Our customers' switch rooms stand unmanned, so an electrician has to travel for every reading and every switching action.
We want to build a wheeled inspection robot with cameras and a six-axis collaborative arm that does both.

1. Volume is 60 a year. Cost to make is at most €45,000 each, bought parts included, with at most €30,000 for all tooling.
2. The rooms are indoor and dry (IP20). Doors are 800 mm wide, and it must turn round in aisles of 1.5 m. Floors have rubber mats 10 mm thick and ramps of 1 in 12.
3. With the arm folded it is at most 1.2 m long and 1.4 m high. It weighs at most 180 kg and can be lifted by slings.
4. It patrols at 0.8 m/s or more, for 5 hours on a charge, on a 48 V supply with a mean draw of 350 W.
5. It docks by itself on our existing charging post (58 V, 20 A). The post's two sprung contacts stand one above the other, 60 and 85 mm above the floor and 60 mm proud of the post. It may arrive 50 mm to either side.
6. The arm carries 5 kg, tool included, on an ISO 9409-1-50-4-M6 flange. It works controls 0.6 to 1.2 m above the floor.
7. It turns 16 mm squares to DIN 79, and selector knobs with a wing 24 x 6 mm, with 12 N m. It presses buttons with 12 N and measures the push.
8. It takes thermal and daylight pictures on both sides of an aisle without turning the vehicle.
9. On patrol it stops short of a person. When creeping or reversing it stops on touch. Emergency stops are 0.7 to 1.1 m up, within reach from every side.
10. With hand tools, and the arm left on, a fitter can reach fuses and controls and change the battery (25 kg at most).
11. We are a small-batch machine builder with printing, machining, sheet metal, welding, coating and assembly. Our suppliers cover castings, forgings, mouldings, extrusions, formed plastics, gears, springs, electronics and drives.

## Design

**What the rooms ask of the vehicle**

I plan with 145 kg, or 1,422 N. A ramp of 1 in 12 pulls back with 118 N, and rolling resistance of 2 % adds 28 N. The aisle asks for a turn on the spot. The cabinets ask for reach ahead of the nose at 1.2 m height, and 5 kg out there tries to tip the base.

**Two sprung wheels between four castors**

A steered axle can't turn round in 1.5 m, and four steered drives take eight motors where two will do. I choose two driven wheels at mid-length, 490 mm apart, with a castor near each corner. The tail corner then sweeps the largest circle, about 1,215 mm across.

Rigid wheels would hang free where a ramp begins. With the castor contacts 330 mm ahead and 375 mm behind, as in reverse, the floor drops away by 330 x 375 / 705 / 12 = 14.6 mm. So each wheel sits on a pivoted arm with 15 mm of travel each way.

The spring (3.2 mm wire, 12 coils, 3.6 N/mm) is pressed by 50 mm. Through the levers of 205 and 130 mm that puts 285 N on the wheel. With the drive's own weight it is about 340 N, and about 200 N at full droop. More spring force would take load off the castors, which must hold the stretched arm.

Climbing takes 146 N, or 5.5 N m at each 150 mm wheel. The geared servo motors are rated at 20 N m.

**Arm at the nose, battery at the tail**

An arm over the wheels would be steadier. But at 1.2 m its socket would reach only about 265 mm past the bumper, and the folded upper arm would run into the camera mast. I put the shoulder 352 mm ahead of the wheels, with its axis 455 mm above the floor.

With the socket at 1.2 m and the wrist upright below it, the first wrist joint stands 555 mm above the shoulder. Links of 408 and 376 mm then reach 554 mm forward, and flange and tool add 235 mm. The socket works up to about 615 mm past the bumper.

The payload tips about the front castors with 5 x 9.81 x 0.97 = 48 N m, and the stretched arm itself adds about 85. The battery answers with 20 x 9.81 x 0.52 = 102 N m, mast and head with 15 x 9.81 x 0.585 = 86. But the sprung wheels push the tail up with 680 x 0.27 = 184 N m, and sideways the castors stand closer. The rest of the base must make up 129 N m, so its masses are to be summed, and a tip test all round is needed.

**Six joints from two modules**

A finished arm would save design work, but it would take a large share of €45,000. I build ours from three large and three small modules, so there are only two kinds to make and stock. Each has a frameless 48 V motor, a hollow 100 to 1 strain wave gear with a crossed roller output bearing, a brake, two encoders and its own drive board.

Needs with 5 kg at full reach, against rated torque:
- J2: about 109 N m, of which the payload makes 43, against 87. The gear may hold 140, and the motor gives 10 A x 0.16 x 100 = 160 before losses.
- J3: about 46 N m against 87.
- J4: about 9 N m against 10, with the load's centre at the flange.
- J5: about 5 N m against 10.
- J6: 12 N m from the turning socket, against 10. The gear may hold 14, with a peak of 34.
- J1 carries no weight, but it can slew the base. The braked wheels, which also twist on the floor and so grip with only about 0.45, resist 2 x 340 N x 0.45 x 0.245 m = 75 N m, so the controller ramps J1 with 40 N m at most.

The brake is a pin that drops into a six-pointed star. The star is clamped on the rotor shaft by a wave spring. In the large joints it slips at 2 x 0.15 x 220 N x 27.8 mm = 1.8 N m, or 180 N m at the output. That is above the holding load and below the gear's 200 N m peak only at a friction of 0.09 to 0.16, so the springs must be chosen by measured slip.

Modules join by a spigot and eight radial screws under a rubber band.

**Turning and pressing**

The spindle's gear motor hangs under the tool plate and gives 12 N m at 30 rpm. Its socket has a 17 mm square behind a 29 mm cone, which finds the 16 mm square from 3 mm aside. A slot 8 mm wide takes the knob's wing. On the 4 mm key, 12 N m makes 1,820 N over 21 x 1.83 mm, or 47 MPa.

A printed nylon probe presses buttons. It hangs on a force sensor alone, so the whole push is measured. The moment is 12 N x 51 mm = 0.6 N m, against the sensor's 8.

**Looking round**

A fixed mast carries the two camera pods at 1,192 mm. A slip ring lets the head pan without end, and the pods tilt 90 degrees each way. Through 50 to 20 teeth, each 1.2 N m motor gives about 3 N m. Pods of some 3 kg, even 30 mm off balance, need 0.9.

**One scanner, and edges all round**

Two scanners at opposite corners would also watch the tail, but the cost aim speaks for one. Since the robot can turn round in the aisle, it seldom has to reverse. The scanner looks through a 36 mm slot round the nose.

With 255 N left on each wheel in hard braking and a friction of 0.5, it slows at 1.8 m/s². From 1 m/s that is 0.28 m, plus 0.07 m of reaction, within a field of 0.6 m. Creeping and reversing are held to 0.15 m/s. There the safety edges stop it, standing 20 mm ahead of the nose and 28 mm behind the tail.

**Processes for sixty a year**

A mould for a metre-long shell could use up the tooling money. Skirts and shell are therefore 4 mm ABS sheet, cut and, where they curve, bent hot, which allows bends in one direction only. The deck cover has a bevel that runs round its corners, so it is vacuum formed and cut into two halves.

Joint housings are sand cast in A356 and bored from three sides, which wastes less than milling from solid. Caps are printed in nylon.

The chassis is a welded 6 mm steel floor plate with ten posts. They carry a 6 mm aluminium middle plate, two bulkheads and a 12 mm deck plate for arm and mast.

**Cables**

48 V and CAN run through the hollow joints. The small joints' bore is only 8 mm and won't pass a moulded USB plug, so the tool's leads run outside in a slit conduit. It could catch on a cabinet, but it comes off without opening a joint. Its loops are to be tried at a cabinet and, if they catch, tied closer.

**Assembly and service**

Wheels, scanner and the front and side skirts go on the chassis, then the control deck, deck plate, shell, stop post, mast and arm. The control drawer and the battery slide in last, from the tail. The pack rides on acetal runners, 2 mm above the bumper and between the rear castors. To change it, a fitter removes the tail skirt (four screws), the plug and a clamp (two screws). Arm controller and computer share a drawer behind the side panels, and the fuse block has its own door.

**Check against the brief**

1. Cost: not costed. Sheet covers, sand castings, two module sizes and one scanner serve it. The gear cases, made to order with smaller flanges, work against it. Tooling: not costed. Four casting patterns, the pods' die and the deck cover's mould need quotes.
2. Doors: met, 672 mm wide. Turning: met, 1,215 mm. IP20: to be tested, as the floor plate is open under the wheel motors and the deck cover behind the arm's foot. Ramps: to be tested, as the bumper clears the foot of a ramp by only about 2 mm, and must rise if it scrapes. Mats: to be tested. A square 10 mm edge asks about 345 N of the front castors from standstill. Driving forward presses each wheel down with 340 / (1 - 0.5 x 75 / 130) = 478 N, so at a friction of 0.5 the two grip with 478 N. To climb the edge themselves they need a friction of 37.4 / 65 = 0.58, and in reverse they grip with only about 264 N. So it must cross nose first and with a run-up. A turn on the spot is too slow for that, so wherever it turns or backs over an edge, the mat needs a bevel, still to be asked of the buyer.
3. Size: met, 1,068 mm long and 1,238 mm high, or about 1,300 with the pods tilted. Mass: about 145 kg by estimate, to be weighed. Slings: to be tested. Four M10 sockets take eye bolts, but the folded shoulder stands over the front left one, so the arm must be turned aside first.
4. Speed: met on the level, 0.99 m/s. Met on ramps, with less to spare: downhill from 1 m/s it would need the whole 0.6 m field, so ramps are driven at 0.8 m/s. The slope leaves 0.94 m/s² of braking, and the stop takes 0.8² / (2 x 0.94) + 0.8 x 0.07 = 0.40 m. Running time: 48 V x 40 Ah / 350 W = 5.5 h from a new pack. But 5 h take 91 % of it, so with age it may fall short: the supplier must state its usable capacity, or the pack must grow. The mean draw is to be tested.
5. Dock: contacts met. Bars 140 mm long sit at 60 and 85 mm, 37 mm behind the bumper's face, within the contacts' 60 mm. Finding the post is to be tested.
6. Flange: met, four M6 on 50 mm. Height: met, with the wrist 555 mm above the shoulder at 1.2 m and 45 mm below it at 0.6 m, within the links' 784. Payload: the joints hold it at full reach, but J2 is then over its rated torque, and so is J4 once the load's centre lies more than about 30 mm past the flange, which costs gear life. How much is to be worked out, J6's too, and may call for larger gears. At the loosest fit the large couplings grip with an estimated 200 N m and the forearm's with 59. Grip and tipping are to be tested. Collaboration: not shown. The controller needs safe limits on force and speed, which aren't specified yet.
7. Turning: met, as the spindle gives 12 N m and J6 may hold 14, though it is over its rating meanwhile. Pressing: met, 12 N on a 200 N sensor.
8. Cameras: pointing met, as the head pans all round, pictures to be tested.
9. Stopping: to be tested, with 13 mm estimated at creep speed. A dropped brake may let a joint sag by up to 0.6 degrees, 9 mm at full reach. Emergency stops: met. Three sit 900 mm up on the mast's back and both sides, as with one side bare one would have to reach round the mast. From the nose even the nearest of these is about 890 mm behind the bumper's face, out of reach. So a fourth stands 739 mm up on a post at the deck's front right corner, about 110 mm behind that face. The post takes some of the arm's room on that side. It also limits the turn to the left: at about 40 degrees, by estimate, the tool's conduit would meet the post, so J1 stops at 30. For work further round, the vehicle turns.
10. Service: met for the battery (20 kg), the fuse block and the drawer. The front screws of the motion controller and the charge relay lie ahead of the side openings, so changing these two with the arm on is to be tested.

Besides the arm's safe limits on force and speed, still to be specified, J1's 40 N m and the 0.15 m/s for creeping and reversing, three limits go into the controller: 0.8 m/s on ramps, mat edges nose first and with a run-up, and J1 at most 30 degrees to the left.

design.py (build123d, millimetres) builds the pieces and their assembly, and ends with product, the parts list, where each made piece names the folder of its shop programs. Part 1 of 6:

FILE: design.py
"""Switch-room inspection and operating robot: wheeled base, six-axis 5 kg arm, mast with a pan-tilt camera head."""
import math
from collections import defaultdict, namedtuple
from contextlib import contextmanager
from dataclasses import dataclass
from functools import cache

from build123d import *


# ---------------------------------------------------------------- base, outside
HALF_W, TAIL_Y = 320, 515
SKIRT_NOSE_Y, SHELL_NOSE_Y = -488, -505
BOW_R, CORNER_R, TAIL_R = 800, 80, 70
BOW_FLAT = 5  # flat between bow and corner
SKIN_T, SEAM = 4, 0.6
BUMPER_Z, BUMPER_H, BUMPER_OUT, BUMPER_JOINTS, SIDE_EDGE_OUT = 23, 15, 16, (-62, 188), 11
BUMPER_NOSE_Y = SHELL_NOSE_Y - 20  # deepened across the nose, so that it touches first and has travel to stop in from creep speed
BUMPER_TAIL_Y = TAIL_Y + 28  # the base stops in 12 from its reversing speed
SKIRT_Z, SLOT_Z, SLOT_FLOOR_T = BUMPER_Z + BUMPER_H, 122, 5
SKIRT_TOP = SLOT_Z - SLOT_FLOOR_T
SKIRT_SEAMS, SKIRT_RISE = (-254, 190), (295, 350)
SKIRT_SCREW_Z, NOSE_SCREW_X = (52, 106), 248
SIDE_BRACKET_Y, TAIL_BRACKET_X = (-242, 178), 215
HATCH_Y, HATCH_Z, HATCH_GROOVE = (-232, -96), (62, 106), 2
NOSE_CUT = (238, 186, 111)  # half widths at the bottom and the top, height of the top
SLOT_END_Y, SLOT_APEX, SLOT_DRAIN, SLOT_DRAIN_D = -84, (45, -378), (286, -230), 5
BAR_L, BAR_H, BAR_T, BAR_Z, BAR_SCREW_X = 140, 16, 6, (60, 85), (-42, 0, 42)
BLOCK_W, BLOCK_Z, BLOCK_T = 156, (47, 98), 12
NOSE_LIGHT, SIDE_LIGHT_Y, SIDE_LIGHT_Z, LIGHT_H = (140, 101.5), (-50, 150), 137, 8
POWER_BUTTON, SMALL_BUTTONS = (255, 139), [(180, 131), (180, 147)]
MIDDLE_Z, MIDDLE_T = 158, 6
SHELL_Z, SHELL_TOP, SHELL_SEAM_Y = MIDDLE_Z + MIDDLE_T, 345, 430
SHELL_CUT_Y, SHELL_CUT_Z = (-295, -150), 281
OVAL_W, OVAL_H, OVAL_Z = 50, 90, 252
PANEL_INSET, PANEL_T, PANEL_Y, PANEL_TOP = 15, 3, -310, SHELL_CUT_Z - 1
TRIM_T, TRIM_DROP, TRIM_LAP = 10, 12, 14
VENT_Y, VENT_Z, VENT_L, VENT_PITCH = 340, 200, 100, 9
DECK_TOP, DECK_RIM, DECK_CHAMFER, DECK_T = 376, 354, 20, 3
WELL_Z, WELL_HALF, WELL_SLOPE, WELL_END_Y = 357, 146, 14, -205
AERIAL_AT, TOOL_PLUG_AT = (258, 215), (92, -262)

# ---------------------------------------------------------------- base, inside: all
RIM_T, RIM_LEAD_GAP = 4, 8  # the steel flat round the floor plate, which carries the bumper's rails
RAIL_DEPTH, RAIL_BACK, RAIL_WALL, RAIL_MOUTH, RAIL_Z = 7, 2.5, 1.5, 7.5, BUMPER_Z + BUMPER_H / 2
RAIL_SCREW_X, RAIL_SCREW_Y = (50, 145, 240), {"front": (-355, -280, -180, -80), "side": (-30, 30, 96, 156), "rear": (205, 320, 435)}
EDGE_LEAD_Y, EDGE_LEAD_Z = {"front": -100, "side": sum(BUMPER_JOINTS) / 2, "rear": 225}, 34
FLOOR_Z, FLOOR_T, FLOOR_INSET = 26, 6, SKIN_T + RIM_T
FLOOR_TOP = FLOOR_Z + FLOOR_T
CASTOR_X, CASTOR_Y, CASTOR_H, CASTOR_BOLTS, CASTOR_TRAIL, CASTOR_D = 210, (-300, 405), 100, (61.5, 51.5), 30, 75
CHANNEL_W, CHANNEL_L, CHANNEL_T = 156, 560, 3
POST_D, CHANNEL_POST, STOOL_POST = 20, (50, 30), (144, 55)
POSTS = [(s * x, y) for s in (1, -1) for x, y in [(CHANNEL_POST[0], CASTOR_Y[0] - CHANNEL_POST[1]), (140, -130), (285, 110), *((STOOL_POST[0], CASTOR_Y[1] + d * STOOL_POST[1]) for d in (1, -1))]]
WHEEL_D, WHEEL_W, WHEEL_X, WHEEL_BOLT_R = 150, 40, 245, 15.75
AXLE_Z = WHEEL_D / 2
SWING_X, SWING_T, PIVOT_Y, PIVOT_D, LUG_T, LUG_GAP = 190, 25, -130, 12, 6, 1.6
SWING_TAIL_Y, SWING_TAIL_Z, SWING_RISE, LUG_TAB = 94, (58, 72), 25, 30  # 15 each way at the wheel: mats and ramps of 1 in 12
POST_WAY_D, POST_WAY_SHIFT = 18, 1.5  # the hole in the arm's tail clears the spring's post from stop to stop
GEARBOX_D, GEARBOX_BOLT_R = 64, 39.5
SPRING_Y, SPRING_D, SPRING_WIRE, SPRING_COILS, SPRING_L, SPRING_FREE = 75, 32, 3.2, 12, 81, 131  # 340 N on each wheel, 200 N in a hollow: the castors keep enough to hold the stretched arm
BATTERY, BATTERY_Y, BATTERY_SOCKET, STRAP_Y, STRAP_T, STRAP_FOOT = (260, 370, 112), 250, (40, 86), (120, 290), 2, 26
BATTERY_PLAY, PAD, PAD_GAP, PAD_Z = 1.5, (240, 24, 5), 3.5, 68
RUNNER, RUNNER_X, RUNNER_Y, RUNNER_SCREWS, RUNNER_SUNK = (30, 430, 8), 100, 283, (-195, 0, 195), 0.5
BATTERY_STOP, STOP_TAB, BATTERY_CLAMP, CLAMP_SCREW_X = (250, 56, 6), 80, (260, 40, 3), 170
SCANNER_Y, STOOL_TOP, STOOL_W, STOOL_FOOT, SCANNER_BOLTS = -420, 70, 80, 28, 44
BLOCK_SCREWS = [(s * 62, -461) for s in (1, -1)]
BRACKET_W, BRACKET_FOOT, BRACKET_T, BRACKET_HOLE = 20, 25, 6, 16
BULKHEAD_X, BULKHEAD_T, BULKHEAD_Y, BULKHEAD_SCREW_Y = 110, 10, (-455, 485), (-435, -290, -110, 90, 290, 465)
PLATE_Z, PLATE_T, PLATE_INSET = 321, 12, 15
PLATE_TOP = PLATE_Z + PLATE_T
SHELL_LUGS = [(-340, 0), (40, 0), (400, 0), (None, 180)]  # y along the side, or x along the tail
PANEL_BRACKET_Y, PANEL_BRACKET_X = (-185, 60, 268), 128
TRAY_W, TRAY_T, TRAY_Y, TRAY_LIP, TRAY_SCREW_Z, CATCH_SCREW_X = 206, 4, -198, 46, 196, 30  # the drawer between the bulkheads
RANGE_X, RANGE_Z, RANGE_D = 225, 300, 18  # ultrasonic sensors in the tail
COVER_POSTS = [(240, -380), (240, 20), (200, 440), (50, 20)]
LIFTING_AT, LIFTING_D = [(190, -400), (245, 430)], 25  # M10 sockets for eye bolts
ISOLATOR_X, ISOLATOR_Y, ISOLATOR_Z, ISOLATOR_PITCH, ISOLATOR_BRACKET_T, ISOLATOR_SCREWS, ISOLATOR_BODY = 206, 486, 225, 52, 3, (14, 38), (44, 40)
SERVICE_FUSE_Z, SERVICE_FUSE_D = 190, 12
DOOR_X, DOOR_SIZE, DOOR_OPENING, DOOR_Z, DOOR_SCREW_X = -184, (132, 102), (88, 86), 219, 56  # over the fuses
TERMINAL_X, TERMINAL_SLEEVE, LUG_SHEET = (42, -42), 8, 1  # the live screw of each charging bar
FAN_SIZE, FAN_T, FAN_BOLTS, GUARD_T = 60, 15, 50, 1.5
HARNESS_HOLES, HARNESS_D, TOOL_CABLE_D, ARM_CABLE_D, ARM_CABLE_Y = [(175, -10), (-175, -10), (0, -340), (152, CASTOR_Y[1])], 50, 22, 32, -229
Coupling = namedtuple("Coupling", "thread pitch ring body height spout_z spout reach lead")  # a keyed round plug with a screwed ring and a side outlet: diameters
TOOL_PLUG, ARM_PLUG, BATTERY_PLUG = Coupling(36, 1.5, 52, 44, 37, 24, 24, 36, 20.3), Coupling(23, 1, 28, 25, 44, 31, 15, 20, 9), Coupling(30, 1.5, 38, 34, 46, 32, 20, 28, 16)
COUPLING_L, SOCKET_COLLAR, TOOL_SOCKET_BOLTS = 9, 3, 34
Unit = namedtuple("Unit", "size at")
ON_TRAY = ("Arm controller", "Computer")
UNITS = {  # bought controls on the middle plate and its drawer: size, places
    "Arm controller": Unit((180, 320, 100), [(0, -10)]),
    "Computer": Unit((170, 200, 70), [(0, 330)]),
    "Wheel driver": Unit((80, 130, 36), [(215, -130), (-215, -130)]),
    "Contactor": Unit((46, 60, 62), [(-250, 255)]),
    "Precharge relay": Unit((40, 50, 45), [(-255, 415)]),
    "Precharge resistor": Unit((30, 50, 26), [(-135, 110)]),
    "Service diode": Unit((30, 40, 26), [(248, 255)]),
    "Main fuse": Unit((90, 50, 70), [(DOOR_X, 412)]),
    "Safety relay": Unit((90, 100, 80), [(172, 245)]),
    "Drive converter": Unit((70, 100, 32), [(240, 112)]),
    "Charge relay": Unit((40, 50, 45), [(200, -290)]),
    "Converter 24 V": Unit((98, 130, 38), [(-205, 110)]),
    "Converter 12 V": Unit((70, 100, 32), [(-170, 268)]),
    "Wireless switch": Unit((90, 100, 34), [(226, 386)]),
    "Motion controller": Unit((100, 110, 30), [(-205, -300)]),
}

# ---------------------------------------------------------------- mast and head
MAST_HALF, MAST_Y, MAST_POST_Y, MAST_R, MAST_T, MAST_TOP = 95, (200, 390), 318, 35, 2, 1094
MAST_POST, MAST_SCREW_Z, MAST_SCREW_DY, MAST_LID_T = (20, 50), (450, 745, 1040), 15, 10
MAST_POST_X = MAST_HALF - 2 * MAST_T - MAST_POST[0] / 2
SHIELD_Z, SHIELD_HALF, SHIELD_T = (866, 1070), (68, 93), 5
SHIELD_WRAP, SHIELD_WRAP_Z = (2, 20), 896  # how far it reaches round the mast's corners up to this height, and at its top
STRIP_W, STRIP_TOP, STRIP_T, SILL = 104, 815, 3, (116, 30, 26)
STOP_Z, STOP_SIDE_Y = 900, 366  # stop buttons at hand height, on the back and both sides
STOP_POST_AT, STOP_POST, STOP_POST_TOP, STOP_CAP_T = (-248, -412), (50, 44), 700, 4  # one more on a tube at the front right corner, for hands at the nose
STOP_SPIGOT, STOP_FOOT_BORE, STOP_FOOT_BOLT_R, STOP_POST_ANGLES = 15, 26, 18.5, (30, 150, 270)
STOP_SCREW_Z = DECK_TOP + STOP_SPIGOT / 2, STOP_POST_TOP - STOP_CAP_T - STOP_SPIGOT / 2
PAN_Y, NECK_W, NECK_H, NECK_BOLTS = 315, 100, 26, 76
HEAD_Z, HEAD_W, HEAD_D, HEAD_H, HEAD_CHAMFER, HEAD_LID_T = MAST_TOP + NECK_H + 2, 132, 130, 113, (14, 23), 3
HEAD_SIDE, HEAD_WALL, HEAD_FLOOR, HEAD_LID_SCREW_Y = 8, 4, 8, 45
TILT_Z, POD_X, POD_W, POD_H, POD_R, POD_WALL = 1192, 119.5, 95, 86, 10, 3
POD_Y, POD_PLATE_T, POD_PORTS = (-80, 70), 5, (79, 70)
HOOD_Y, HOOD_T, HOOD_DROP, HOOD_SCREW_Y = (-95, 93), 1.5, 20, (-50, 40)
THERMAL_LENS, THERMAL_EYE = (0, -6, 36), (0, 28, 7)  # x, z, diameter
DAY_LENS, DAY_LAMP, WIPER_AT = (-2, -9, 56), (-24, 27, 16), (26, 27)
BEZEL_W, WIPER_BLADE, WIPER_PRESS = 2.5, (22, 66), 0.4
JOURNAL_D, JOURNAL_BORE, JOURNAL_BEARING = 25, 16, (25, 37, 7)  # 6805
GEAR_MODULE, GEAR_TEETH, PINION_TEETH, GEAR_W, GEAR_L, BACKLASH = 1, 50, 20, 8, 25, 0.1
LAND, LAND_H, HOME_GAP = (17.5, 23), 1.5, 0.5  # the steel half ring that the home sensor sees
FLAT_R, SLIP_BODY = JOURNAL_D / 2 - 1, (15.5, 38)
GEAR_CENTRES = GEAR_MODULE * (GEAR_TEETH + PINION_TEETH) / 2
MOTOR_PLATE_T, MOTOR_PLATE_GAP, MOTOR_SPACERS, MOTOR_BOLT_R, HOME_AT = 3, 3, [(GEAR_CENTRES + 6, s * 24) for s in (1, -1)], 11, (5, 20)
PAN_SPACERS, PAN_DOWELS, PAN_DOWEL_L = MOTOR_SPACERS + [(-27, y) for _, y in MOTOR_SPACERS], [(22, y) for _, y in MOTOR_SPACERS], 40
SLIP_FLOAT, SLIP_PIN_Z = 1, 5  # the slip ring's rotor stands clear in the spindle, and a pin takes it round
TRUNNION_BOLT_R, SPINDLE_BOLT_R, CAMERA_SCREW_Y, SLIP_SCREW_R = 19, 19.5, (-50, -25), 13

# ---------------------------------------------------------------- arm
J1_Y, SHOULDER_H, SHOULDER_OFFSET, UPPER_ARM, ELBOW_OFFSET, FOREARM, WRIST, FLANGE_OFFSET = -352, 122, 140.5, 408, 121.5, 376, 102.5, 94
UPPER_RISE, FORE_RISE, WRIST_RISE, WRIST_ROLL, TOOL_ROLL = 14, 12, 26, 11, 4  # the parked pose
ARM_RANGE, RATIO, CAP_SLANT = 175, 100, 12
J1_LEFT = 30  # the controller's limit: at about 40 the tool's conduit would meet the stop post
FOOT_D, FOOT_FLANGE, FOOT_BOLT_R = 172, 44, 75
FOOT_DOWEL_DEPTH = 10
ARM_SOCKET_Z, ARM_SOCKET_STUD, ARM_SOCKET_SEAT, ARM_PLUG_ROOM = 23, (20, 1.5), (28, 1.5), (52, 58)  # the connector in the foot's back
ELBOW_REACH, ELBOW_TOP, ELBOW_WALL = 66, 102, 5
UPPER_STRAP, FORE_STRAP, CONDUIT_D = 250, 215, 20
SADDLE_ANGLE = 10
RING_N, PILLAR_ANGLES, BRAKE_ANGLE, LEAD_ANGLE = 8, (60, 180, 300), 120, 240
PILLAR_H, BOARD_T, ENCODER_T, SHAFT_TAIL, FLOAT = 20, 1.6, 4, 17, 0.5
SOLENOID_D, SOLENOID_SUNK, SOLENOID_FLANGE, PIN_GAP, BRAKE_STROKE = 10, 9, (12, 2.5), 0.7, 3
CLUTCH_COLLAR_T, STAR_T, CLUTCH_WASHER_T, WAVE_H, WAVE_PRESS = 4, 2, 1.5, 3, 0.3  # the brake's slip clutch
SEAL_T, SEAL_GAP = 2, 1.45  # closed-cell foam under the caps, squeezed by 28 %
FIT, EASY_FIT, GLUE, PRESS = 0.015, 0.04, 0.025, 0.008  # on the radius: sliding fit in a turned and in a milled seat, bond line, a bearing's seat
EDGE_BREAK = 0.4  # on the cut edges of the large plates and sheets
DOWEL_TIGHT, DOWEL_SLIDING, DOWEL_SLOT_L = 5.98, 6.03, 8  # of two dowels, one stands in a hole and one in a slot that points at it
TUBE_WALL, TUBE_SKIM, TUBE_BOND, SLEEVE_L, CLOCK_PIN = 3, 0.3, 0.1, 24, (4, 6)  # the tubes' bored ends, their bond line and their dowels
Plug = namedtuple("Plug", "out height cores pitch peg")  # how far it stands out when mated, its leads' height, the pegs' distance from the mouth
XT60, MR30 = Plug(8, 4.2, 2, 7.2, 0), Plug(8, 2.7, 3, 3.5, 0)
GH_2, GH_3 = Plug(2, 2.2, 2, 1.25, 0), Plug(2, 2.2, 3, 1.25, 0)  # two ways for the brake, three for CAN and its screen, so that they can't be swapped
NANO_FIT_2, NANO_FIT_3, PEG_D = Plug(7.7, 1.8, 2, 2.5, 3.25), Plug(7.7, 1.8, 3, 2.5, 3.25), 1.7
Header = namedtuple("Header", "plug angle mouth sense lead")  # radius of its mouth, 1 if that looks outward, diameter of its leads
Headers = namedtuple("Headers", "shaft shaft_bus branch branch_bus motor brake wrists", defaults=[None])


@dataclass(frozen=True)
class Module:
    """A joint module. Its z runs along the axis toward the output, its x along the side branch. Sizes are radii unless they say otherwise."""
    name: str
    r: float
    branch_r: float
    seam: float  # z of the next link's face
    reach: float  # x of the branch's face
    cap: float  # depth of the cap's crown
    rim: float  # z of the cap's slanted seam on the axis
    band: float  # width
    tube: float
    collar: float  # length
    bore: float  # inside both ends
    spigot: float
    socket: float  # depth
    hub_floor: float
    hub_wall: float
    ring_screw: tuple  # thread, length
    gear: tuple  # flange, its thickness, body, its depth, height of the output face
    gear_bolts: tuple  # radius, thread, length
    output: tuple  # face, bolt radius, thread, length
    input: tuple  # end, its length, bolt radius, thread, length, count, bore
    motor: tuple  # stator, stack length, stator's bore, rotor's bore, end windings' length
    bearing: tuple  # bore, outside, width: diameters, as in the next
    tube_bearing: tuple
    cable_tube: tuple  # outside, inside
    star: tuple  # tip, root
    clutch: tuple  # outside, width of the washer's tabs
    wave: tuple  # the spring's width, thickness, number of waves, newtons
    circlip: tuple  # DIN 471: the groove's diameter and width, the ring's thickness and width
    pillar: tuple  # radius of the circle, thread, height of the upper ones
    board: tuple  # outside, inside
    window: tuple  # from x, width, from z, to z
    lead_hole: tuple  # radius of its place, diameter: it passes the motor's plug
    headers: Headers

    front = property(lambda m: m.seam - 2)
    out_z = property(lambda m: m.seam - 3)
    seat = property(lambda m: m.out_z - m.gear[4])
    input_z = property(lambda m: m.seat - m.gear[3] - m.input[1])
    stack_top = property(lambda m: m.seat - m.gear[3] - m.motor[4] - 2.5)
    stack_end = property(lambda m: m.stack_top - m.motor[1])
    floor = property(lambda m: m.stack_end - m.motor[4] - 3.5)
    web = property(lambda m: m.floor - 10)
    lip = property(lambda m: m.web + m.bearing[2])
    star_z = property(lambda m: m.web - CLUTCH_COLLAR_T - STAR_T)
    washer_z = property(lambda m: m.star_z - CLUTCH_WASHER_T)
    circlip_z = property(lambda m: m.washer_z - WAVE_H - m.circlip[2])
    groove = property(lambda m: (m.circlip[0] / 2, m.circlip_z, m.circlip_z + m.circlip[1]))
    slot_end = property(lambda m: m.star_z + 0.5)
    tube_bearing_z = property(lambda m: m.slot_end + 0.5)
    shaft_end = property(lambda m: m.web - SHAFT_TAIL)
    board_z = property(lambda m: m.web - PILLAR_H)
    boss_z = property(lambda m: m.board_z - BOARD_T - m.pillar[2])
    pin_r = property(lambda m: m.star[0] - 1.5)
    branch = property(lambda m: Plane((m.reach, 0, 0), (0, 0, 1), (-1, 0, 0)).location)
    rim_plane = property(lambda m: Pos(0, 0, m.rim) * Rot(0, CAP_SLANT, 0))


LARGE = Module("Large", 58, 56, 62, 78.5, 82, -50.5, 12, 43, 13, 54.5, 48, 12, 5, 8, (4, 16), (54, 9, 43, 24, 21), (49, 4, 20), (38, 28.5, 5, 12),
               (21, 6, 17.5, 3, 8, 6, 14.5), (42.5, 23, 31.5, 26.5, 5.5), (50, 65, 7), (25, 42, 9), (13.5, 11), (42, 33), (30.5, 8), (4.5, 0.6, 4, 220), (47, 2.15, 2, 5.1),
               (48, 3, 12), (52.5, 11), (44, 22, -45, -24), (42, 13),
               Headers(Header(XT60, 180, 20, -1, 3.6), Header(GH_3, 110, 17, -1, 2), Header(XT60, 0, 33, 1, 3.6), Header(GH_3, 26, 34, 1, 2),
                       Header(MR30, LEAD_ANGLE, 36, 1, 2), Header(GH_2, BRAKE_ANGLE, 38, 1, 1.2), Header(NANO_FIT_2, 138, 20, -1, 1.6)))
SMALL = Module("Small", 38, 36, 46, 56.5, 66, -39.5, 9, 34, 3, 35, 30, 9, 4, 5.5, (3, 10), (34.5, 6, 26, 17, 17), (30.5, 3, 12), (22.5, 17, 3, 10),
               (12, 5, 8.75, 2, 6, 4, 6.5), (25, 14, 17.5, 14, 4), (25, 37, 7), (10, 22, 6), (6, 4), (27, 19), (16.5, 5), (3, 0.4, 3, 67), (23.9, 1.3, 1.2, 3),
               (30.5, 2.5, 8), (34, 5), (26.5, 12, -30, -14), (26, 11),
               Headers(Header(NANO_FIT_2, 180, 13, -1, 1.6), Header(GH_3, 135, 10, -1, 2), Header(NANO_FIT_2, 0, 21, 1, 1.6), Header(GH_3, 32, 19, 1, 2),
                       Header(NANO_FIT_3, LEAD_ANGLE, 21, 1, 1.3), Header(GH_2, BRAKE_ANGLE, 25, 1, 1.2)))

# ---------------------------------------------------------------- tool head: z from the tool flange, y away from the wrist
TOOL_PLATE_T, TOOL_BOLT_R, TOOL_PILOT_D, TOOL_FACE_D = 8, 25, 31.5, 63  # ISO 9409-1-50-4-M6
TOOL_OUTLINE = [(-30, 10), (-34, 45), (-58, 92), (-58, 138), (78, 138), (92, 96), (92, 26), (30, 12)]
SPINDLE_Y, SPINDLE_FLANGE, SPINDLE_BOLTS_R, HUB, SOCKET = 88, (72, 10), 20, (28, 30), (38, 34, 92)
SPINDLE_MOTOR_D, SPINDLE_MOTOR_L, TOOL_SLOT = 57, 54, ((8, 42), 26, 6)
HUB_NECK = (22, 9)
SOCKET_SQUARE, HUB_SPIGOT, SOCKET_PIN_L, HUB_SCREW_Z, HUB_SCREW_ANGLES = (17, 20), (22, 18), 35, 19, (120, 240)
SOCKET_CONE, SOCKET_RELIEF, SOCKET_SLOT = (29, 9), (4.2, 15.2), (28, 8, 14)  # lead-in, corner reliefs and their pitch, slot for a knob's wing
KEY, KEY_FLOOR, KEYWAY_TOP = (4, 25), 3.5, 7.8  # DIN 6885 for a 12 mm shaft: 47 MPa on the hub's flank at 12 N m and 71 at the peak
PROBE_AT, PROBE_DROP, PROBE_L, PROBE_D, PROBE_SCREWS, SENSOR_T = (72, 50), 62, 140, (38, 21), 11, 16
PROBE_BOLT_R, PROBE_FLOOR, PROBE_PILOT, PROBE_WELL_D, PROBE_NOTCH_Z = 12, 6, (12, 2), 6.2, -50
DEPTH_CAMERA, DEPTH_CAMERA_AT, CAMERA_STAND_H = (80, 25, 25), (48, 125), 14
CLAMP_AT, CLAMP, CLAMP_SCREWS, SENSOR_HOLES = (-43, 114), (28, 28, 30), 8, [PROBE_AT, (62, 100)]
INSERT = (5.6, 8)  # heat-set, M4


# ================================================================ features that many pieces share
UP = (Align.CENTER, Align.CENTER, Align.MIN)
X, Y, Z = Vector(1, 0, 0), Vector(0, 1, 0), Vector(0, 0, 1)
PITCH = {2: 0.4, 2.5: 0.45, 3: 0.5, 4: 0.7, 5: 0.8, 6: 1, 8: 1.25, 10: 1.5, 20: 2.5}
CLEAR = {2: 2.4, 2.5: 2.9, 3: 3.4, 4: 4.5, 5: 5.5, 6: 6.6, 8: 9, 10: 11}
HEAD_DIA = {2: 3.8, 2.5: 4.5, 3: 5.5, 4: 7, 5: 8.5, 6: 10, 8: 13, 10: 16}
Drilling = namedtuple("Drilling", "at along d depth through tap tap_depth sink ream fine", defaults=(0, 0, 0, 0, 0))
Course = namedtuple("Course", "start heading moves t")  # of a bent sheet's outer face; the metal lies to its left
PILLAR_THREAD = 7
FEATURES, _noted = {}, [{"holes": []}]


def piece(make):
    """Builds a piece once, and keeps its turned profile, its course of bends and its drillings for the programs."""
    @cache
    def build(*sizes):
        _noted.append({"holes": []})
        part = make(*sizes)
        FEATURES[id(part)] = _noted.pop()
        return part
    return build


def sin(a):
    return math.sin(math.radians(a))


def cos(a):
    return math.cos(math.radians(a))


def polar(r, a):
    return r * cos(a), r * sin(a)


def circle_of(r, n, start=0):
    return [polar(r, start + 360 * k / n) for k in range(n)]


def corners(w, h):
    return [(a * w / 2, b * h / 2) for a in (1, -1) for b in (1, -1)]


def facing(at, way, x=None):
    """A place whose z looks along way."""
    return Plane(origin=Vector(at), x_dir=x, z_dir=Vector(way)).location


def tapped(at, along, m, length, through=False, fine=0):
    core = round((m - (fine or PITCH[m])) * 20 + 0.01) / 20
    return Drilling(Vector(at), Vector(along), core, length if through else length + 3 * PITCH[m], through, m, length, fine=fine)


def passage(at, along, d, length, sink=0):
    return Drilling(Vector(at), Vector(along), d, length, True, sink=sink)


def sunk(at, along, m, length):
    """Clearance hole with the countersink of ISO 10642."""
    return passage(at, along, CLEAR[m], length, 2.24 * m)


def reamed(at, along, d, length, through=True):
    return Drilling(Vector(at), Vector(along), round(d - 0.2, 1), length if through else length + 0.3, through, tap_depth=length, ream=d)


def drill(holes, lead=0.01):
    """Cuts the drillings from the piece being built; lead clears a curved face."""
    cutters = []
    for h in holes:
        r, big = h.d / 2, (h.tap or h.ream or h.d) / 2
        side = [(h.sink / 2, lead), (h.sink / 2, 0), (big, big - h.sink / 2)] if h.sink else [(big, lead)]
        if h.through:
            side += [(big, -h.depth - lead), (0, -h.depth - lead)]
        else:
            side += [(big, -h.tap_depth), (r, -h.tap_depth)] * (big > r) + [(r, -h.depth), (0, -h.depth - 0.6 * r)]
        section = Face(Wire.make_polygon([(a, 0, z) for a, z in [(0, lead), *side]]))
        cutters.append(Solid.revolve(section, 360, Axis.Z).moved(facing(h.at, -h.along)))
    add(cutters, mode=Mode.SUBTRACT, clean=False)
    _noted[-1]["holes"] += holes


def broken(points):
    """A polygon's points, with a chamfer at each that has a third number."""
    out = []
    for k, p in enumerate(points):
        here = Vector(p[0], p[1])
        near = [Vector(*points[j % len(points)][:2]) for j in (k - 1, k + 1)]
        out += [here + (q - here).normalized() * p[2] for q in near] if len(p) > 2 else [here]
    return [(v.X, v.Y) for v in out]


def turn(profile, mode=Mode.ADD):
    """Revolves (radius, z, chamfer) about z."""
    points = broken(profile)
    revolve(Face(Wire.make_polygon([(r, 0, z) for r, z in points])), Axis.Z, mode=mode)
    _noted[-1].setdefault("profile", points)


def ring(outer, inner, z0, z1, c=0, mode=Mode.ADD):
    edge = (c,) if c else ()
    bore = edge if inner else ()
    turn([(inner, z0, *bore), (outer, z0, *edge), (outer, z1, *edge), (inner, z1, *bore)], mode)


def rounded(points):
    """A face from (x, y, corner radius)."""
    face = Face(Wire.make_polygon([(p[0], p[1], 0) for p in points]))
    for p in points:
        if len(p) > 2:
            face = face.fillet_2d(p[2], [min(face.vertices(), key=lambda v: math.hypot(v.X - p[0], v.Y - p[1]))])
    return face if face.normal_at().Z > 0 else -face


def track(start, heading, moves, left=0):
    """Edges along straights and (radius, angle) turns, shifted to the left."""
    at, edges = Vector(*start) + Vector(*polar(left, heading + 90)), []
    for move in moves:
        if isinstance(move, tuple):
            hand = math.copysign(1, move[1])
            r = move[0] - hand * left
            centre = at + Vector(*polar(r, heading + 90 * hand))
            middle, end = (centre + Vector(*polar(r, heading - 90 * hand + move[1] * f)) for f in (0.5, 1))
            edges.append(Edge.make_three_point_arc(at, middle, end))
            heading += move[1]
        else:
            end = at + Vector(*polar(move, heading))
            edges.append(Edge.make_line(at, end))
        at = end
    return edges


def strip(course):
    """The section of a bent sheet."""
    a, b = track(*course[:3]), track(*course[:3], course.t)
    face = Face(Wire([*a, Edge.make_line(a[-1] @ 1, b[-1] @ 1), *b, Edge.make_line(b[0] @ 0, a[0] @ 0)]))
    return face if face.normal_at().Z > 0 else -face


def bent(course, z0, z1):
    extrude(Pos(0, 0, z0) * strip(course), z1 - z0, dir=Z)
    _noted[-1]["course"] = course


def hat(width, height, foot, t):
    """A top-hat that stands on y = 0; width and height are outside, foot from the leg's outer face."""
    return Course((width / 2 + foot, t), 180, [foot - t, (t, -90), height - 4 * t, (2 * t, 90), width - 4 * t, (2 * t, 90), height - 4 * t, (t, -90), foot - t], t)


def channel(width, height, r, t):
    """A U that stands on its legs on y = 0; r is the outer radius."""
    return Course((width / 2, 0), 90, [height - r, (r, 90), width - 2 * r, (r, 90), height - r], t)


def slot(length, width):
    """A face with round ends, along x; its length is over all."""
    straight = length - width
    return Face(Wire(track((-straight / 2, -width / 2), 0, [straight, (width / 2, 180)] * 2)))


def dowel_slot(dowels):
    """The slot for the second of two dowels, along the line between them."""
    (x0, y0), (x, y) = dowels
    return Pos(x, y) * Rot(0, 0, math.degrees(math.atan2(y - y0, x - x0))) * slot(DOWEL_SLOT_L, DOWEL_SLIDING)


def slab(face, z0, z1, mode=Mode.ADD):
    extrude(Pos(0, 0, z0) * face, z1 - z0, dir=Z, mode=mode)


def across(face, plane, length, mode=Mode.SUBTRACT):
    """Extrudes a face to both sides of a plane."""
    extrude(plane.location * face, length, both=True, mode=mode)


def hexagon(flats, z0, z1, mode=Mode.ADD):
    slab(rounded(circle_of(flats / 2 / cos(30), 6)), z0, z1, mode)


def box(size, at=(0, 0, 0), r=0, mode=Mode.ADD):
    """A block that stands on at, with rounded upright edges."""
    w, d = size[0] / 2, size[1] / 2
    slab(rounded([(at[0] + x, at[1] + y, *[r][:bool(r)]) for x, y in [(-w, -d), (w, -d), (w, d), (-w, d)]]), at[2], at[2] + size[2], mode)


def rod(d, at, way, length, mode=Mode.ADD):
    add(Solid.make_cylinder(d / 2, length, Plane(origin=Vector(at), z_dir=Vector(way))), mode=mode)


def pierce(d, spots, z0, z1):
    add([Solid.make_cylinder(d / 2, z1 - z0, Plane((x, y, z0))) for x, y in spots], mode=Mode.SUBTRACT)


# ================================================================ standard parts
@piece
def make_screw(standard, m, length):
    with BuildPart() as screw:
        shank = [(0, -length), (m / 2, -length, 0.1 * m)]
        if standard == "ISO4762":
            top = m
            turn([*shank, (m / 2, 0), (HEAD_DIA[m] / 2, 0), (HEAD_DIA[m] / 2, m, 0.1 * m), (0, m)])
        elif standard == "ISO7380":
            top = 0.55 * m
            turn([*shank, (m / 2, 0), (0.95 * m, 0), (0.95 * m, 0.08 * m), (0.75 * m, 0.36 * m), (0.42 * m, top), (0, top)])
        elif standard == "ISO10642":
            top = 0
            turn([*shank, (m / 2, -0.62 * m), (1.12 * m, 0), (0, 0)])
        else:
            top = 0
            turn([*shank, (m / 2, 0), (0, 0)])
        hexagon({"ISO4762": 0.8, "ISO4026": 0.5}.get(standard, 0.62) * m, top - 0.45 * m, top, Mode.SUBTRACT)
    return screw.part


@piece
def make_nut(m, flats, height):
    with BuildPart() as nut:
        hexagon(flats, 0, height)
        Hole(m / 2)
    return nut.part


@piece
def make_ring(outside, inside, height, c=0):
    """Washers, dowels, windows, bearing rings: diameters, standing on z = 0."""
    with BuildPart() as part:
        ring(outside / 2, inside / 2, 0, height, c)
    return part.part


def make_inner_ring(size):
    return make_ring(size[0] + 0.32 * (size[1] - size[0]), size[0], size[2], 0.3)


def make_outer_ring(size):
    return make_ring(size[1], size[0] + 0.32 * (size[1] - size[0]) + 0.2, size[2], 0.3)


@piece
def make_pillar(m, length, stud):
    """Hexagon standoff on z = 0, with a stud below or tapped at both ends."""
    with BuildPart() as pillar:
        hexagon({2.5: 5, 3: 5.5, 4: 7}[m], 0, length)
        pierce(m, [(0, 0)], length - PILLAR_THREAD, length)
        if stud:
            ring(m / 2, 0, -stud, 0)
        else:
            pierce(m, [(0, 0)], 0, PILLAR_THREAD)
    return pillar.part


@piece
def make_plug(c):  # its ring's mouth on z = 0, its outlet along +x
    with BuildPart() as plug:
        turn([(c.thread / 2, 0, 0.5), (c.ring / 2, 0, 0.5), (c.ring / 2, COUPLING_L + 2, 1), (c.body / 2, COUPLING_L + 2), (c.body / 2, c.height, 3), (0, c.height), (0, COUPLING_L + 0.5), (c.thread / 2, COUPLING_L + 0.5)])
        rod(c.spout, (0, 0, c.spout_z), X, c.reach)
        rod(c.lead, (0, 0, c.spout_z), X, c.reach, Mode.SUBTRACT)
    return plug.part


def socket_nose(c):
    """The threaded end that a plug's ring is screwed on, from its collar at z = 0."""
    return [(c.thread / 2, 0), (c.thread / 2, COUPLING_L, 0.6), (c.thread / 2 - 2.5, COUPLING_L), (c.thread / 2 - 2.5, 2), (0, 2)]


@piece
def make_arm_socket():
    stud, collar = ARM_SOCKET_STUD[0] / 2, ARM_PLUG.ring / 2 - 1
    with BuildPart() as socket:
        turn([(0, -20), (stud, -20, 1), (stud, -SOCKET_COLLAR), (collar, -SOCKET_COLLAR), (collar, 0), *socket_nose(ARM_PLUG)])
    return socket.part


TOOL_SOCKET_H = WELL_Z + 1 - PLATE_TOP


@piece
def make_tool_socket():  # it stands on the deck plate and looks through the cover
    r, z = TOOL_PLUG.thread / 2 + 1.5, -TOOL_SOCKET_H
    with BuildPart() as socket:
        turn([(0, z), (r, z), (r, 0), *socket_nose(TOOL_PLUG)])
        box((TOOL_SOCKET_BOLTS + 10, TOOL_SOCKET_BOLTS + 10, SOCKET_COLLAR), (0, 0, z), 5)
        pierce(TOOL_CABLE_D + 6, [(0, 0)], z, z + 8)
        pierce(CLEAR[4], corners(TOOL_SOCKET_BOLTS, TOOL_SOCKET_BOLTS), z, z + SOCKET_COLLAR)
    return socket.part


# ================================================================ arm
def ring_holes(m, at=Location()):
    """Radial countersunk holes of a socket whose face is z = 0."""
    thread, z = m.ring_screw[0], m.band / 2
    return [passage((at * Pos(*polar(m.branch_r, a), z)).position, way(at, (*polar(-1, a), 0)), CLEAR[thread], m.branch_r - m.spigot + 1, 2.24 * thread + 0.6) for a in ring_angles()]


def ring_threads(m, z):
    return [tapped((*polar(m.spigot, a), z), (*polar(-1, a), 0), m.ring_screw[0], m.hub_wall + 0.3, True) for a in ring_angles()]


def ring_angles():
    return [(k + 0.5) * 360 / RING_N for k in range(RING_N)]


def way(at, v):
    """The direction v of a placed piece."""
    return (at * Pos(*v)).position - at.position


def socket_room(m, at):
    """The bore that takes a hub or a collar, with its lead-in."""
    section = broken([(0, -1), (m.spigot + 0.5, -1), (m.spigot + 0.5, 0), (m.spigot, 0.5), (m.spigot, m.socket), (0, m.socket)])
    return Solid.revolve(Face(Wire.make_polygon([(r, 0, z) for r, z in section])), 360, Axis.Z).moved(at)


def housing_skin(m, stock=0):
    with BuildPart() as skin:
        ring(m.r, 0, m.rim - m.r, m.front + stock)
        rod(2 * m.branch_r, (0, 0, 0), X, m.reach + stock)
        split(bisect_by=Plane(m.rim_plane))
    return skin.part


def branch_pocket(m, length):
    """The branch's hollow, down to the barrel, and the window that leads the cables to the board."""
    x, width, z0, z1 = m.window
    with BuildPart() as pocket:
        rod(2 * m.spigot - 3, (0, 0, 0), X, length)
        ring(m.r + 0.5, 0, -m.r, m.r, mode=Mode.SUBTRACT)
        window = rounded([(-width / 2, z0, 3), (width / 2, z0, 3), (width / 2, z1, 3), (-width / 2, z1, 3)])
        extrude(Plane.YZ.offset(x).location * window, length - x, dir=X)
    return pocket.part


def housing_steps(m):
    """(radius, floor) of each bore from the front: mouth, gear, stator, windings, lip."""
    return [(m.bore, m.seat), (m.gear[2] + FIT, m.seat - m.gear[3] - 1), (m.motor[0] + GLUE, m.stack_end), (m.motor[0] - 1.5, m.floor), (m.bearing[1] / 2 - 2, m.lip + FLOAT)]


@piece
def make_housing(m):
    with BuildPart() as housing:
        add(housing_skin(m))
        profile, z = [(0, m.front)], m.front
        for k, (r, floor) in enumerate(housing_steps(m)):
            lead = 0.4 * (k < 2)
            profile += [(r + lead, z), (r, z - lead)][not lead:] + [(r, floor)]
            z = floor
        turn([*profile, (m.bearing[1] / 2 + FIT, m.lip + FLOAT), (m.bearing[1] / 2 + FIT, m.web, 0.4), (m.bore, m.web), (m.bore, m.rim - m.r), (0, m.rim - m.r)], Mode.SUBTRACT)
        add(branch_pocket(m, m.reach), mode=Mode.SUBTRACT)
        add(socket_room(m, m.branch), mode=Mode.SUBTRACT)
        radius, thread, length = m.gear_bolts
        drill([tapped((x, y, m.seat), -Z, thread, length - m.gear[1] + 1.5) for x, y in circle_of(radius, RING_N, 22.5)])
        drill([tapped((*polar(m.pillar[0], a), m.web), Z, m.pillar[1], 7) for a in PILLAR_ANGLES])
        pierce(SOLENOID_D + 2 * GLUE, [polar(m.pin_r, BRAKE_ANGLE)], m.web, m.web + SOLENOID_SUNK + 0.2)
        pierce(m.lead_hole[1], [polar(m.lead_hole[0], LEAD_ANGLE)], m.web, m.stack_end - m.motor[4] / 2)
        drill(ring_holes(m, m.branch))
    return housing.part


@piece
def make_cap(m):
    wall, edge, (radius, thread, _) = m.r - m.bore, m.r / 7, m.pillar
    with BuildPart() as cap:
        for r, z, mode in [(m.r, -m.cap, Mode.ADD), (m.bore + 0.3, wall - m.cap - 0.5, Mode.SUBTRACT)]:
            with BuildSketch(Plane.XZ) as section:
                with BuildLine():
                    Polyline((0, z), (0, 0), (r, 0), (r, z + 2))
                    TangentArc((0, z), (r, z + 2), tangent=(1, 0))
                make_face()
                fillet(section.vertices().group_by(Axis.X)[-1].sort_by(Axis.Y)[0], edge - (m.r - r))
            revolve(axis=Axis.Z, mode=mode)
        for a in PILLAR_ANGLES:  # bosses on the pillars
            rod(2 * thread + 3, (*polar(radius, a), 2.5 - m.cap), Z, m.cap + m.boss_z - 2.5)
        pierce(CLEAR[thread], [polar(radius, a) for a in PILLAR_ANGLES], -m.cap, m.boss_z)
        pierce(HEAD_DIA[thread] + 0.5, [polar(radius, a) for a in PILLAR_ANGLES], -m.cap, m.boss_z - 3)
        split(bisect_by=Plane(m.rim_plane).offset(-SEAL_GAP), keep=Keep.BOTTOM)
    return cap.part


@piece
def make_cap_seal(m):
    with BuildPart() as seal:
        with BuildSketch():
            Ellipse((m.r - 0.2) / cos(CAP_SLANT), m.r - 0.2)
            Ellipse((m.bore + 0.3) / cos(CAP_SLANT), m.bore + 0.3, mode=Mode.SUBTRACT)
        extrude(amount=SEAL_T)
    return seal.part


@piece
def make_seam_ring(m):
    with BuildPart() as seam:
        turn([(m.spigot + 0.3, m.front - 4), (m.bore + 0.04, m.front - 4, 0.4), (m.bore + 0.04, m.front), (m.r, m.front), (m.r, m.seam - 0.3), (m.spigot + 0.3, m.seam - 0.3)])
    return seam.part


def make_band(m):
    inside = round(2 * m.branch_r * 0.978 * 2) / 2  # it is stretched on
    return make_ring(inside + (7 if m is LARGE else 5), inside, m.band)


@piece
def make_hub(m):
    face, radius, thread, _ = m.output
    inner, top, floor = m.spigot - m.hub_wall, m.seam + m.socket, m.out_z + m.hub_floor
    with BuildPart() as hub:
        turn([(m.cable_tube[0], m.out_z), (face + FIT, m.out_z), (face + FIT, m.out_z - 1.5, 0.3), (m.spigot - FIT, m.out_z - 1.5, 0.4), (m.spigot - FIT, top, 0.5),
              (inner, top, 0.5), (inner, floor), (m.cable_tube[0], floor, 0.3)])
        drill([passage((x, y, floor), -Z, CLEAR[thread], m.hub_floor) for x, y in circle_of(radius, RING_N)])
        drill(ring_threads(m, m.seam + m.band / 2))
    return hub.part


@piece
def make_cable_tube(m):
    (outer, inner), head, bore = m.cable_tube, m.out_z + m.hub_floor, m.tube_bearing[0] / 2
    seat, shoulder = bore + (PRESS if m is LARGE else 0.005), m.tube_bearing_z + m.tube_bearing[2]
    with BuildPart() as tube:
        turn([(inner, m.shaft_end), (bore - GLUE, m.shaft_end, 0.3), (bore - GLUE, m.tube_bearing_z - 0.5), (seat, m.tube_bearing_z), (seat, shoulder), (outer - GLUE, shoulder, 0.3),
              (outer - GLUE, head), (outer + 1.5, head), (outer + 1.5, head + 2, 0.3), (inner, head + 2, 0.5)])
    return tube.part


@piece
def make_rotor_shaft(m):  # k5 under the bearing only
    end, _, radius, thread, _, count, bore = m.input
    rotor, journal, tail, inner, web = m.motor[3] - GLUE, m.bearing[0] / 2 + PRESS / 2, m.bearing[0] / 2 - GLUE, m.tube_bearing[1] / 2 + FIT, m.input_z - thread - 1
    with BuildPart() as shaft:
        turn([(inner, m.shaft_end, 0.3), (tail, m.shaft_end, 0.3), (tail, m.web - 0.5), (journal, m.web), (journal, m.lip), (rotor, m.lip), (rotor, m.stack_top), (rotor + 2, m.stack_top),
              (rotor + 2, m.input_z + 2, 0.3), (end + FIT, m.input_z + 2, 0.3), (end + FIT, m.input_z), (bore, m.input_z), (bore, web), (inner, web)])
        ring(m.r, *m.groove, mode=Mode.SUBTRACT)
        box((2 * m.r, m.clutch[1], m.slot_end - m.shaft_end), (0, 0, m.shaft_end), mode=Mode.SUBTRACT)  # slots for the clutch washer's tabs
        drill([passage((x, y, m.input_z), -Z, thread + 0.2, thread + 1) for x, y in circle_of(radius, count, 180 / count)])
    return shaft.part


# The star turns loose on the shaft. A wave spring clamps it between collar and washer, so that it slips when the pin drops on a running rotor:
# at a friction of 0.15, at 180 N m on a large joint and 29 N m on a small one. That is over what they must hold, and under the gears' peak.
@piece
def make_brake_star(m):
    tip, root = m.star
    with BuildPart() as star:
        slab(rounded([p for a in range(30, 390, 60) for p in [(*polar(root, a - 14), 1.5), (*polar(tip, a - 6), 0.8), (*polar(tip, a + 6), 0.8), (*polar(root, a + 14), 1.5)]]), 0, STAR_T)
        pierce(m.bearing[0] + 0.2, [(0, 0)], 0, STAR_T)
    return star.part


@piece
def make_clutch_collar(m):  # its nose bears on the bearing's inner ring
    bore, t = m.bearing[0] / 2, CLUTCH_COLLAR_T
    with BuildPart() as collar:
        turn([(bore, 0), (m.clutch[0], 0), (m.clutch[0], t - 0.5, 0.3), (bore + 1.6, t - 0.5), (bore + 1.6, t), (bore, t, 0.3)])
    return collar.part


@piece
def make_clutch_washer(m):
    (outer, tab), bore = m.clutch, m.bearing[0] / 2
    with BuildPart() as washer:
        with BuildSketch():
            Circle(outer)
            Circle(bore + 0.1, mode=Mode.SUBTRACT)
            with Locations((bore, 0), (-bore, 0)):
                Rectangle(2.8, tab - 0.2)
        extrude(amount=CLUTCH_WASHER_T)
    return washer.part


@piece
def make_wave_spring(m):
    (width, t, waves, _), inner = m.wave, m.bearing[0] / 2 + 0.3
    rise = (WAVE_H + WAVE_PRESS - t) / 2
    with BuildPart() as spring:
        rims = [Edge.make_spline([Vector(*polar(r, a), rise * (1 + cos(waves * a)) - WAVE_PRESS / 2) for a in range(0, 360, 15)], periodic=True) for r in (inner, inner + width)]
        add(Solid.extrude(Face.make_surface_from_curves(*rims), Z * t))
    return spring.part


@piece
def make_circlip(m):  # DIN 471
    groove, _, t, width = m.circlip
    r = groove / 2
    with BuildPart() as clip:
        with BuildSketch():
            with Locations((0, -0.2 * width)):
                Circle(r + 0.8 * width)
            with Locations([(s * 0.9 * width, r + 0.5 * width) for s in (1, -1)]):
                Circle(0.7 * width)
                Circle(0.25 * width, mode=Mode.SUBTRACT)
            Circle(r, mode=Mode.SUBTRACT)
            with Locations((0, r)):
                Rectangle(0.6 * width, 4 * width, mode=Mode.SUBTRACT)
        extrude(amount=t)
    return clip.part

@piece
def make_drive_board(m):
    with BuildPart() as board:
        with BuildSketch():
            Circle(m.board[0])
            Circle(m.board[1], mode=Mode.SUBTRACT)
            with Locations([polar(m.board[0], a) for a in (0, BRAKE_ANGLE, LEAD_ANGLE)]):  # ways for the link cables and the leads
                Circle(board_notch(m), mode=Mode.SUBTRACT)
            with Locations([polar(m.pillar[0], a) for a in PILLAR_ANGLES]):
                Circle(m.pillar[1] / 2 + 0.1, mode=Mode.SUBTRACT)
            with Locations([p for header in m.headers if header for p in pegs(header)]):
                Circle(PEG_D / 2, mode=Mode.SUBTRACT)
        extrude(amount=BOARD_T)
    return board.part


def pegs(header):
    """Where a header's pegs go through the board, which lies face down."""
    plug, r = header.plug, header.mouth - header.sense * header.plug.peg
    return [Vector(r, s * plug.pitch * (plug.cores - 1) / 2).rotate(Axis.Z, -header.angle) for s in (1, -1) if plug.peg]


def board_notch(m):
    return m.window[1] / 2


@piece
def make_gear_case(m):
    (flange, thick, body, depth, _), (radius, thread, _) = m.gear, m.gear_bolts
    shaft = m.input[6] + 3
    with BuildPart() as case:
        turn([(shaft + 0.4, m.seat - depth), (body, m.seat - depth, 0.8), (body, m.seat), (flange, m.seat), (flange, m.seat + thick, 0.5), (body, m.seat + thick), (body, m.out_z - 2.5, 0.5),
              (m.output[0] + 0.4, m.out_z - 2.5), (m.output[0] + 0.4, m.seat + 2), (shaft + 0.4, m.seat + 2)])
        pierce(CLEAR[thread], circle_of(radius, RING_N, 22.5), m.seat, m.seat + thick)
    return case.part


@piece
def make_gear_output(m):
    with BuildPart() as disc:
        ring(m.output[0], m.input[6] + 3.4, m.seat + 2.3, m.out_z, 0.3)
        pierce(m.output[2], circle_of(m.output[1], RING_N), m.out_z - 9, m.out_z)
    return disc.part


@piece
def make_wave_generator(m):
    end, length, radius, thread, _, count, bore = m.input
    with BuildPart() as shaft:
        turn([(bore, m.input_z), (end, m.input_z, 0.3), (end, m.input_z + length - 0.3), (bore + 3, m.input_z + length - 0.3), (bore + 3, m.out_z - 1), (bore, m.out_z - 1)])
        pierce(thread, circle_of(radius, count, 180 / count), m.input_z, m.input_z + length - 1)
    return shaft.part


@piece
def make_stator(m):
    outer, _, inner, _, _ = m.motor
    with BuildPart() as stack:
        ring(outer, inner, m.stack_end, m.stack_top)
        with BuildSketch(Plane.XY.offset(m.stack_end)):  # slot openings
            with PolarLocations(inner, 18):
                Rectangle(2, 1.2)
        extrude(amount=m.motor[1], mode=Mode.SUBTRACT)
    return stack.part


@piece
def make_winding(m):  # end windings
    with BuildPart() as winding:
        ring(m.motor[0] - 2.6, m.motor[2] + 1.1, 0, m.motor[4], 1)
    return winding.part


def make_rotor(m):
    return make_ring(2 * m.motor[2] - 1.2, 2 * m.motor[3], m.motor[1], 0.3)


def make_motor_encoder(m):
    return make_ring(m.bearing[0] + 7, m.bearing[0], ENCODER_T)


@piece
def make_output_encoder(m):
    bore = m.tube_bearing[0] / 2
    with BuildPart() as disc:
        turn([(bore, m.shaft_end), (bore + 4.5, m.shaft_end), (bore + 4.5, m.shaft_end + ENCODER_T), (bore + 1.8, m.shaft_end + ENCODER_T), (bore + 1.8, m.tube_bearing_z), (bore, m.tube_bearing_z, 0.6)])
    return disc.part


@piece
def make_encoder_reader(m):
    inner, outer = m.tube_bearing[0] / 2 + 1.5, m.bearing[0] / 2 + 4
    with BuildPart() as reader:
        box((10, outer - inner, 2.3), (0, (inner + outer) / 2, m.board_z), 1)
    return reader.part


PIN_HEAD_Z = 1 - SOLENOID_SUNK


@piece
def make_solenoid():  # a cartridge that is sunk in the housing to z = 0, and guides its pin over 6.5
    r, (flange, t), guide = SOLENOID_D / 2, SOLENOID_FLANGE, PIN_HEAD_Z + 1 + BRAKE_STROKE
    with BuildPart() as coil:
        turn([(0, -SOLENOID_SUNK), (r, -SOLENOID_SUNK, 0.4), (r, 0), (flange / 2, 0), (flange / 2, t), (2.53, t), (2.53, guide), (3.6, guide), (3.6, PIN_HEAD_Z), (0, PIN_HEAD_Z)])
    return coil.part


@piece
def make_brake_pin():  # drawn in, as with the power on
    tip = CLUTCH_COLLAR_T - PIN_GAP
    with BuildPart() as pin:
        turn([(0, PIN_HEAD_Z), (3.5, PIN_HEAD_Z), (3.5, PIN_HEAD_Z + 1), (2.5, PIN_HEAD_Z + 1), (2.5, tip, 0.4), (0, tip)])
    return pin.part


def tube_seat(m):
    return m.tube - TUBE_WALL + TUBE_SKIM


@piece
def make_collar(m):
    sleeve, inner, end = tube_seat(m) - TUBE_BOND, m.spigot - m.hub_wall, -m.collar - SLEEVE_L
    with BuildPart() as collar:  # the spigot looks along +z
        turn([(inner, m.socket - 0.5, 0.5), (m.spigot - FIT, m.socket - 0.5, 0.5), (m.spigot - FIT, 0), (m.branch_r + 1, 0), (m.branch_r + 1, -0.2 * m.collar), (m.tube + 0.5, -m.collar), (sleeve, -m.collar),
              (sleeve, end, 0.5), (sleeve - 3.7, end, 0.5), (sleeve - 3.7, -1), (inner, -1)])
        drill(ring_threads(m, m.band / 2) + [reamed((sleeve, 0, end + SLEEVE_L / 2), -X, CLOCK_PIN[0] + 0.03, 4)])  # the dowel keeps the joints' axes parallel
    return collar.part


def tube_length(m):
    return (UPPER_ARM - 2 * m.reach if m is LARGE else FOREARM - ELBOW_REACH - m.reach) - 2 * m.collar


def clock_pins(m):
    return SLEEVE_L / 2, tube_length(m) - SLEEVE_L / 2


@piece
def make_arm_tube(m):
    length, seat, bore, deep = tube_length(m), tube_seat(m), m.tube - TUBE_WALL, SLEEVE_L + 1
    with BuildPart() as tube:
        turn([(seat, 0, 0.5), (m.tube, 0), (m.tube, length), (seat, length, 0.5), (seat, length - deep), (bore, length - deep), (bore, deep), (seat, deep)])  # bored ends
        drill([reamed((m.tube, 0, z), -X, CLOCK_PIN[0] - 0.02, TUBE_WALL) for z in clock_pins(m)])
    return tube.part


ELBOW_Z = ELBOW_OFFSET - LARGE.seam
ELBOW_BRANCH = Plane((ELBOW_REACH, 0, ELBOW_Z), (0, 0, 1), (-1, 0, 0)).location


def elbow_dome(r, wall, z0):
    with BuildPart() as dome:
        with BuildSketch(Plane.XZ):
            with BuildLine():
                Polyline((0, ELBOW_TOP - wall), (0, z0), (r, z0), (r, LARGE.band + 4))
                Spline((r, LARGE.band + 4), (50 - wall, ELBOW_Z), (33 - 0.7 * wall, ELBOW_TOP - 8 - 0.7 * wall), (0, ELBOW_TOP - wall), tangents=[(0, 1), (-1, 0)])
            make_face()
        revolve(axis=Axis.Z)
    return dome.part


def elbow_skin(stock=0):
    with BuildPart() as skin:
        add(elbow_dome(LARGE.branch_r, 0, -stock))
        rod(2 * SMALL.branch_r, (0, 0, ELBOW_Z), X, ELBOW_REACH + stock)
    return skin.part


def elbow_rooms(past):
    """The hollows behind the two sockets."""
    return elbow_dome(LARGE.spigot - 1.5, ELBOW_WALL, -past), Solid.make_cylinder(SMALL.spigot - 1.5, ELBOW_REACH + past, Plane((0, 0, ELBOW_Z), z_dir=X))


@piece
def make_elbow():
    with BuildPart() as elbow:
        add(elbow_skin())
        for room in (*elbow_rooms(1), socket_room(LARGE, Location()), socket_room(SMALL, ELBOW_BRANCH)):
            add(room, mode=Mode.SUBTRACT)
        drill(ring_holes(LARGE) + ring_holes(SMALL, ELBOW_BRANCH))
    return elbow.part


FOOT_H = SHOULDER_H - LARGE.seam
FOOT_SOCKET = Plane((0, 0, FOOT_H), X, -Z).location
FOOT_BOLTS, FOOT_DOWELS = circle_of(FOOT_BOLT_R, 4, 45), circle_of(FOOT_BOLT_R, 2)
ARM_SEAT = Vector(0, FOOT_D / 2 - ARM_SOCKET_SEAT[1], ARM_SOCKET_Z)


@piece
def make_foot():
    m, r = LARGE, FOOT_D / 2
    with BuildPart() as foot:
        turn([(64, 0, 0.5), (r, 0, 0.5), (r, FOOT_FLANGE, 2), (m.r + 4, FOOT_FLANGE), (m.r + 1, FOOT_H - m.band), (m.branch_r, FOOT_H - m.band), (m.branch_r, FOOT_H, 0.4),
              (m.spigot, FOOT_H, 0.5), (m.spigot, FOOT_H - m.socket), (m.spigot - 1.5, FOOT_H - m.socket), (m.spigot - 1.5, FOOT_FLANGE - 10), (64, FOOT_FLANGE - 10)])
        drill([passage((x, y, FOOT_FLANGE), -Z, CLEAR[8], FOOT_FLANGE) for x, y in FOOT_BOLTS])
        drill([reamed((*FOOT_DOWELS[0], 0), Z, DOWEL_SLIDING, FOOT_DOWEL_DEPTH, False)] + ring_holes(m, FOOT_SOCKET))
        slab(dowel_slot(FOOT_DOWELS), 0, FOOT_DOWEL_DEPTH, Mode.SUBTRACT)
        rod(ARM_SOCKET_SEAT[0], ARM_SEAT, Y, 2 * ARM_SOCKET_SEAT[1], Mode.SUBTRACT)  # the arm's connector
        drill([tapped(ARM_SEAT, -Y, ARM_SOCKET_STUD[0], 24, True, ARM_SOCKET_STUD[1])])
    return foot.part


FLANGE_H = FLANGE_OFFSET - SMALL.seam


@piece
def make_tool_flange():  # ISO 9409-1-50-4-M6
    m = SMALL
    with BuildPart() as flange:
        turn([(m.spigot, 0, 0.5), (m.branch_r, 0, 0.4), (m.branch_r, m.band), (m.r, m.band), (m.r, FLANGE_H - 3, 1), (TOOL_FACE_D / 2, FLANGE_H - 3), (TOOL_FACE_D / 2, FLANGE_H, 0.4),
              (TOOL_PILOT_D / 2, FLANGE_H, 0.4), (TOOL_PILOT_D / 2, FLANGE_H - 6), (0, FLANGE_H - 6),  # the recess's floor shuts the hollow shaft
              (0, FLANGE_H - 18), (m.spigot - 1.5, FLANGE_H - 18), (m.spigot - 1.5, m.socket), (m.spigot, m.socket)])
        drill([tapped((x, y, FLANGE_H), -Z, 6, 11) for x, y in circle_of(TOOL_BOLT_R, 4, 45)] + [reamed((0, TOOL_BOLT_R, FLANGE_H), -Z, DOWEL_TIGHT, 7, False)] + ring_holes(m))
    return flange.part


def saddle_r(m):
    return m.tube + 5 + CONDUIT_D / 2


@piece
def make_conduit_strap(m, worm):
    """A hose clip round a tube, with its worm at an angle, and on its +x side an eye for the conduit."""
    r, half = m.tube, 8
    with BuildPart() as strap:
        ring(r + 1.2, r, -half, half)
        box((5, 10, 2 * half), (r + 3, 0, -half), 1)
        rod(CONDUIT_D + 3, (saddle_r(m), 0, -half), Z, 2 * half)
        pierce(CONDUIT_D + 1, [(saddle_r(m), 0)], -half, half - 1.6 * (m is LARGE))
        pierce(CONDUIT_D - 1.6, [(saddle_r(m), 0)], -half, half)  # on the upper arm a rib is left, which holds a corrugation
        along, middle = Vector(*polar(1, worm + 90)), Vector(*polar(r + 4.6, worm))
        rod(8.6, middle - along * 7, along, 14)
        rod(6, middle + along * 7, along, 6)
    return strap.part
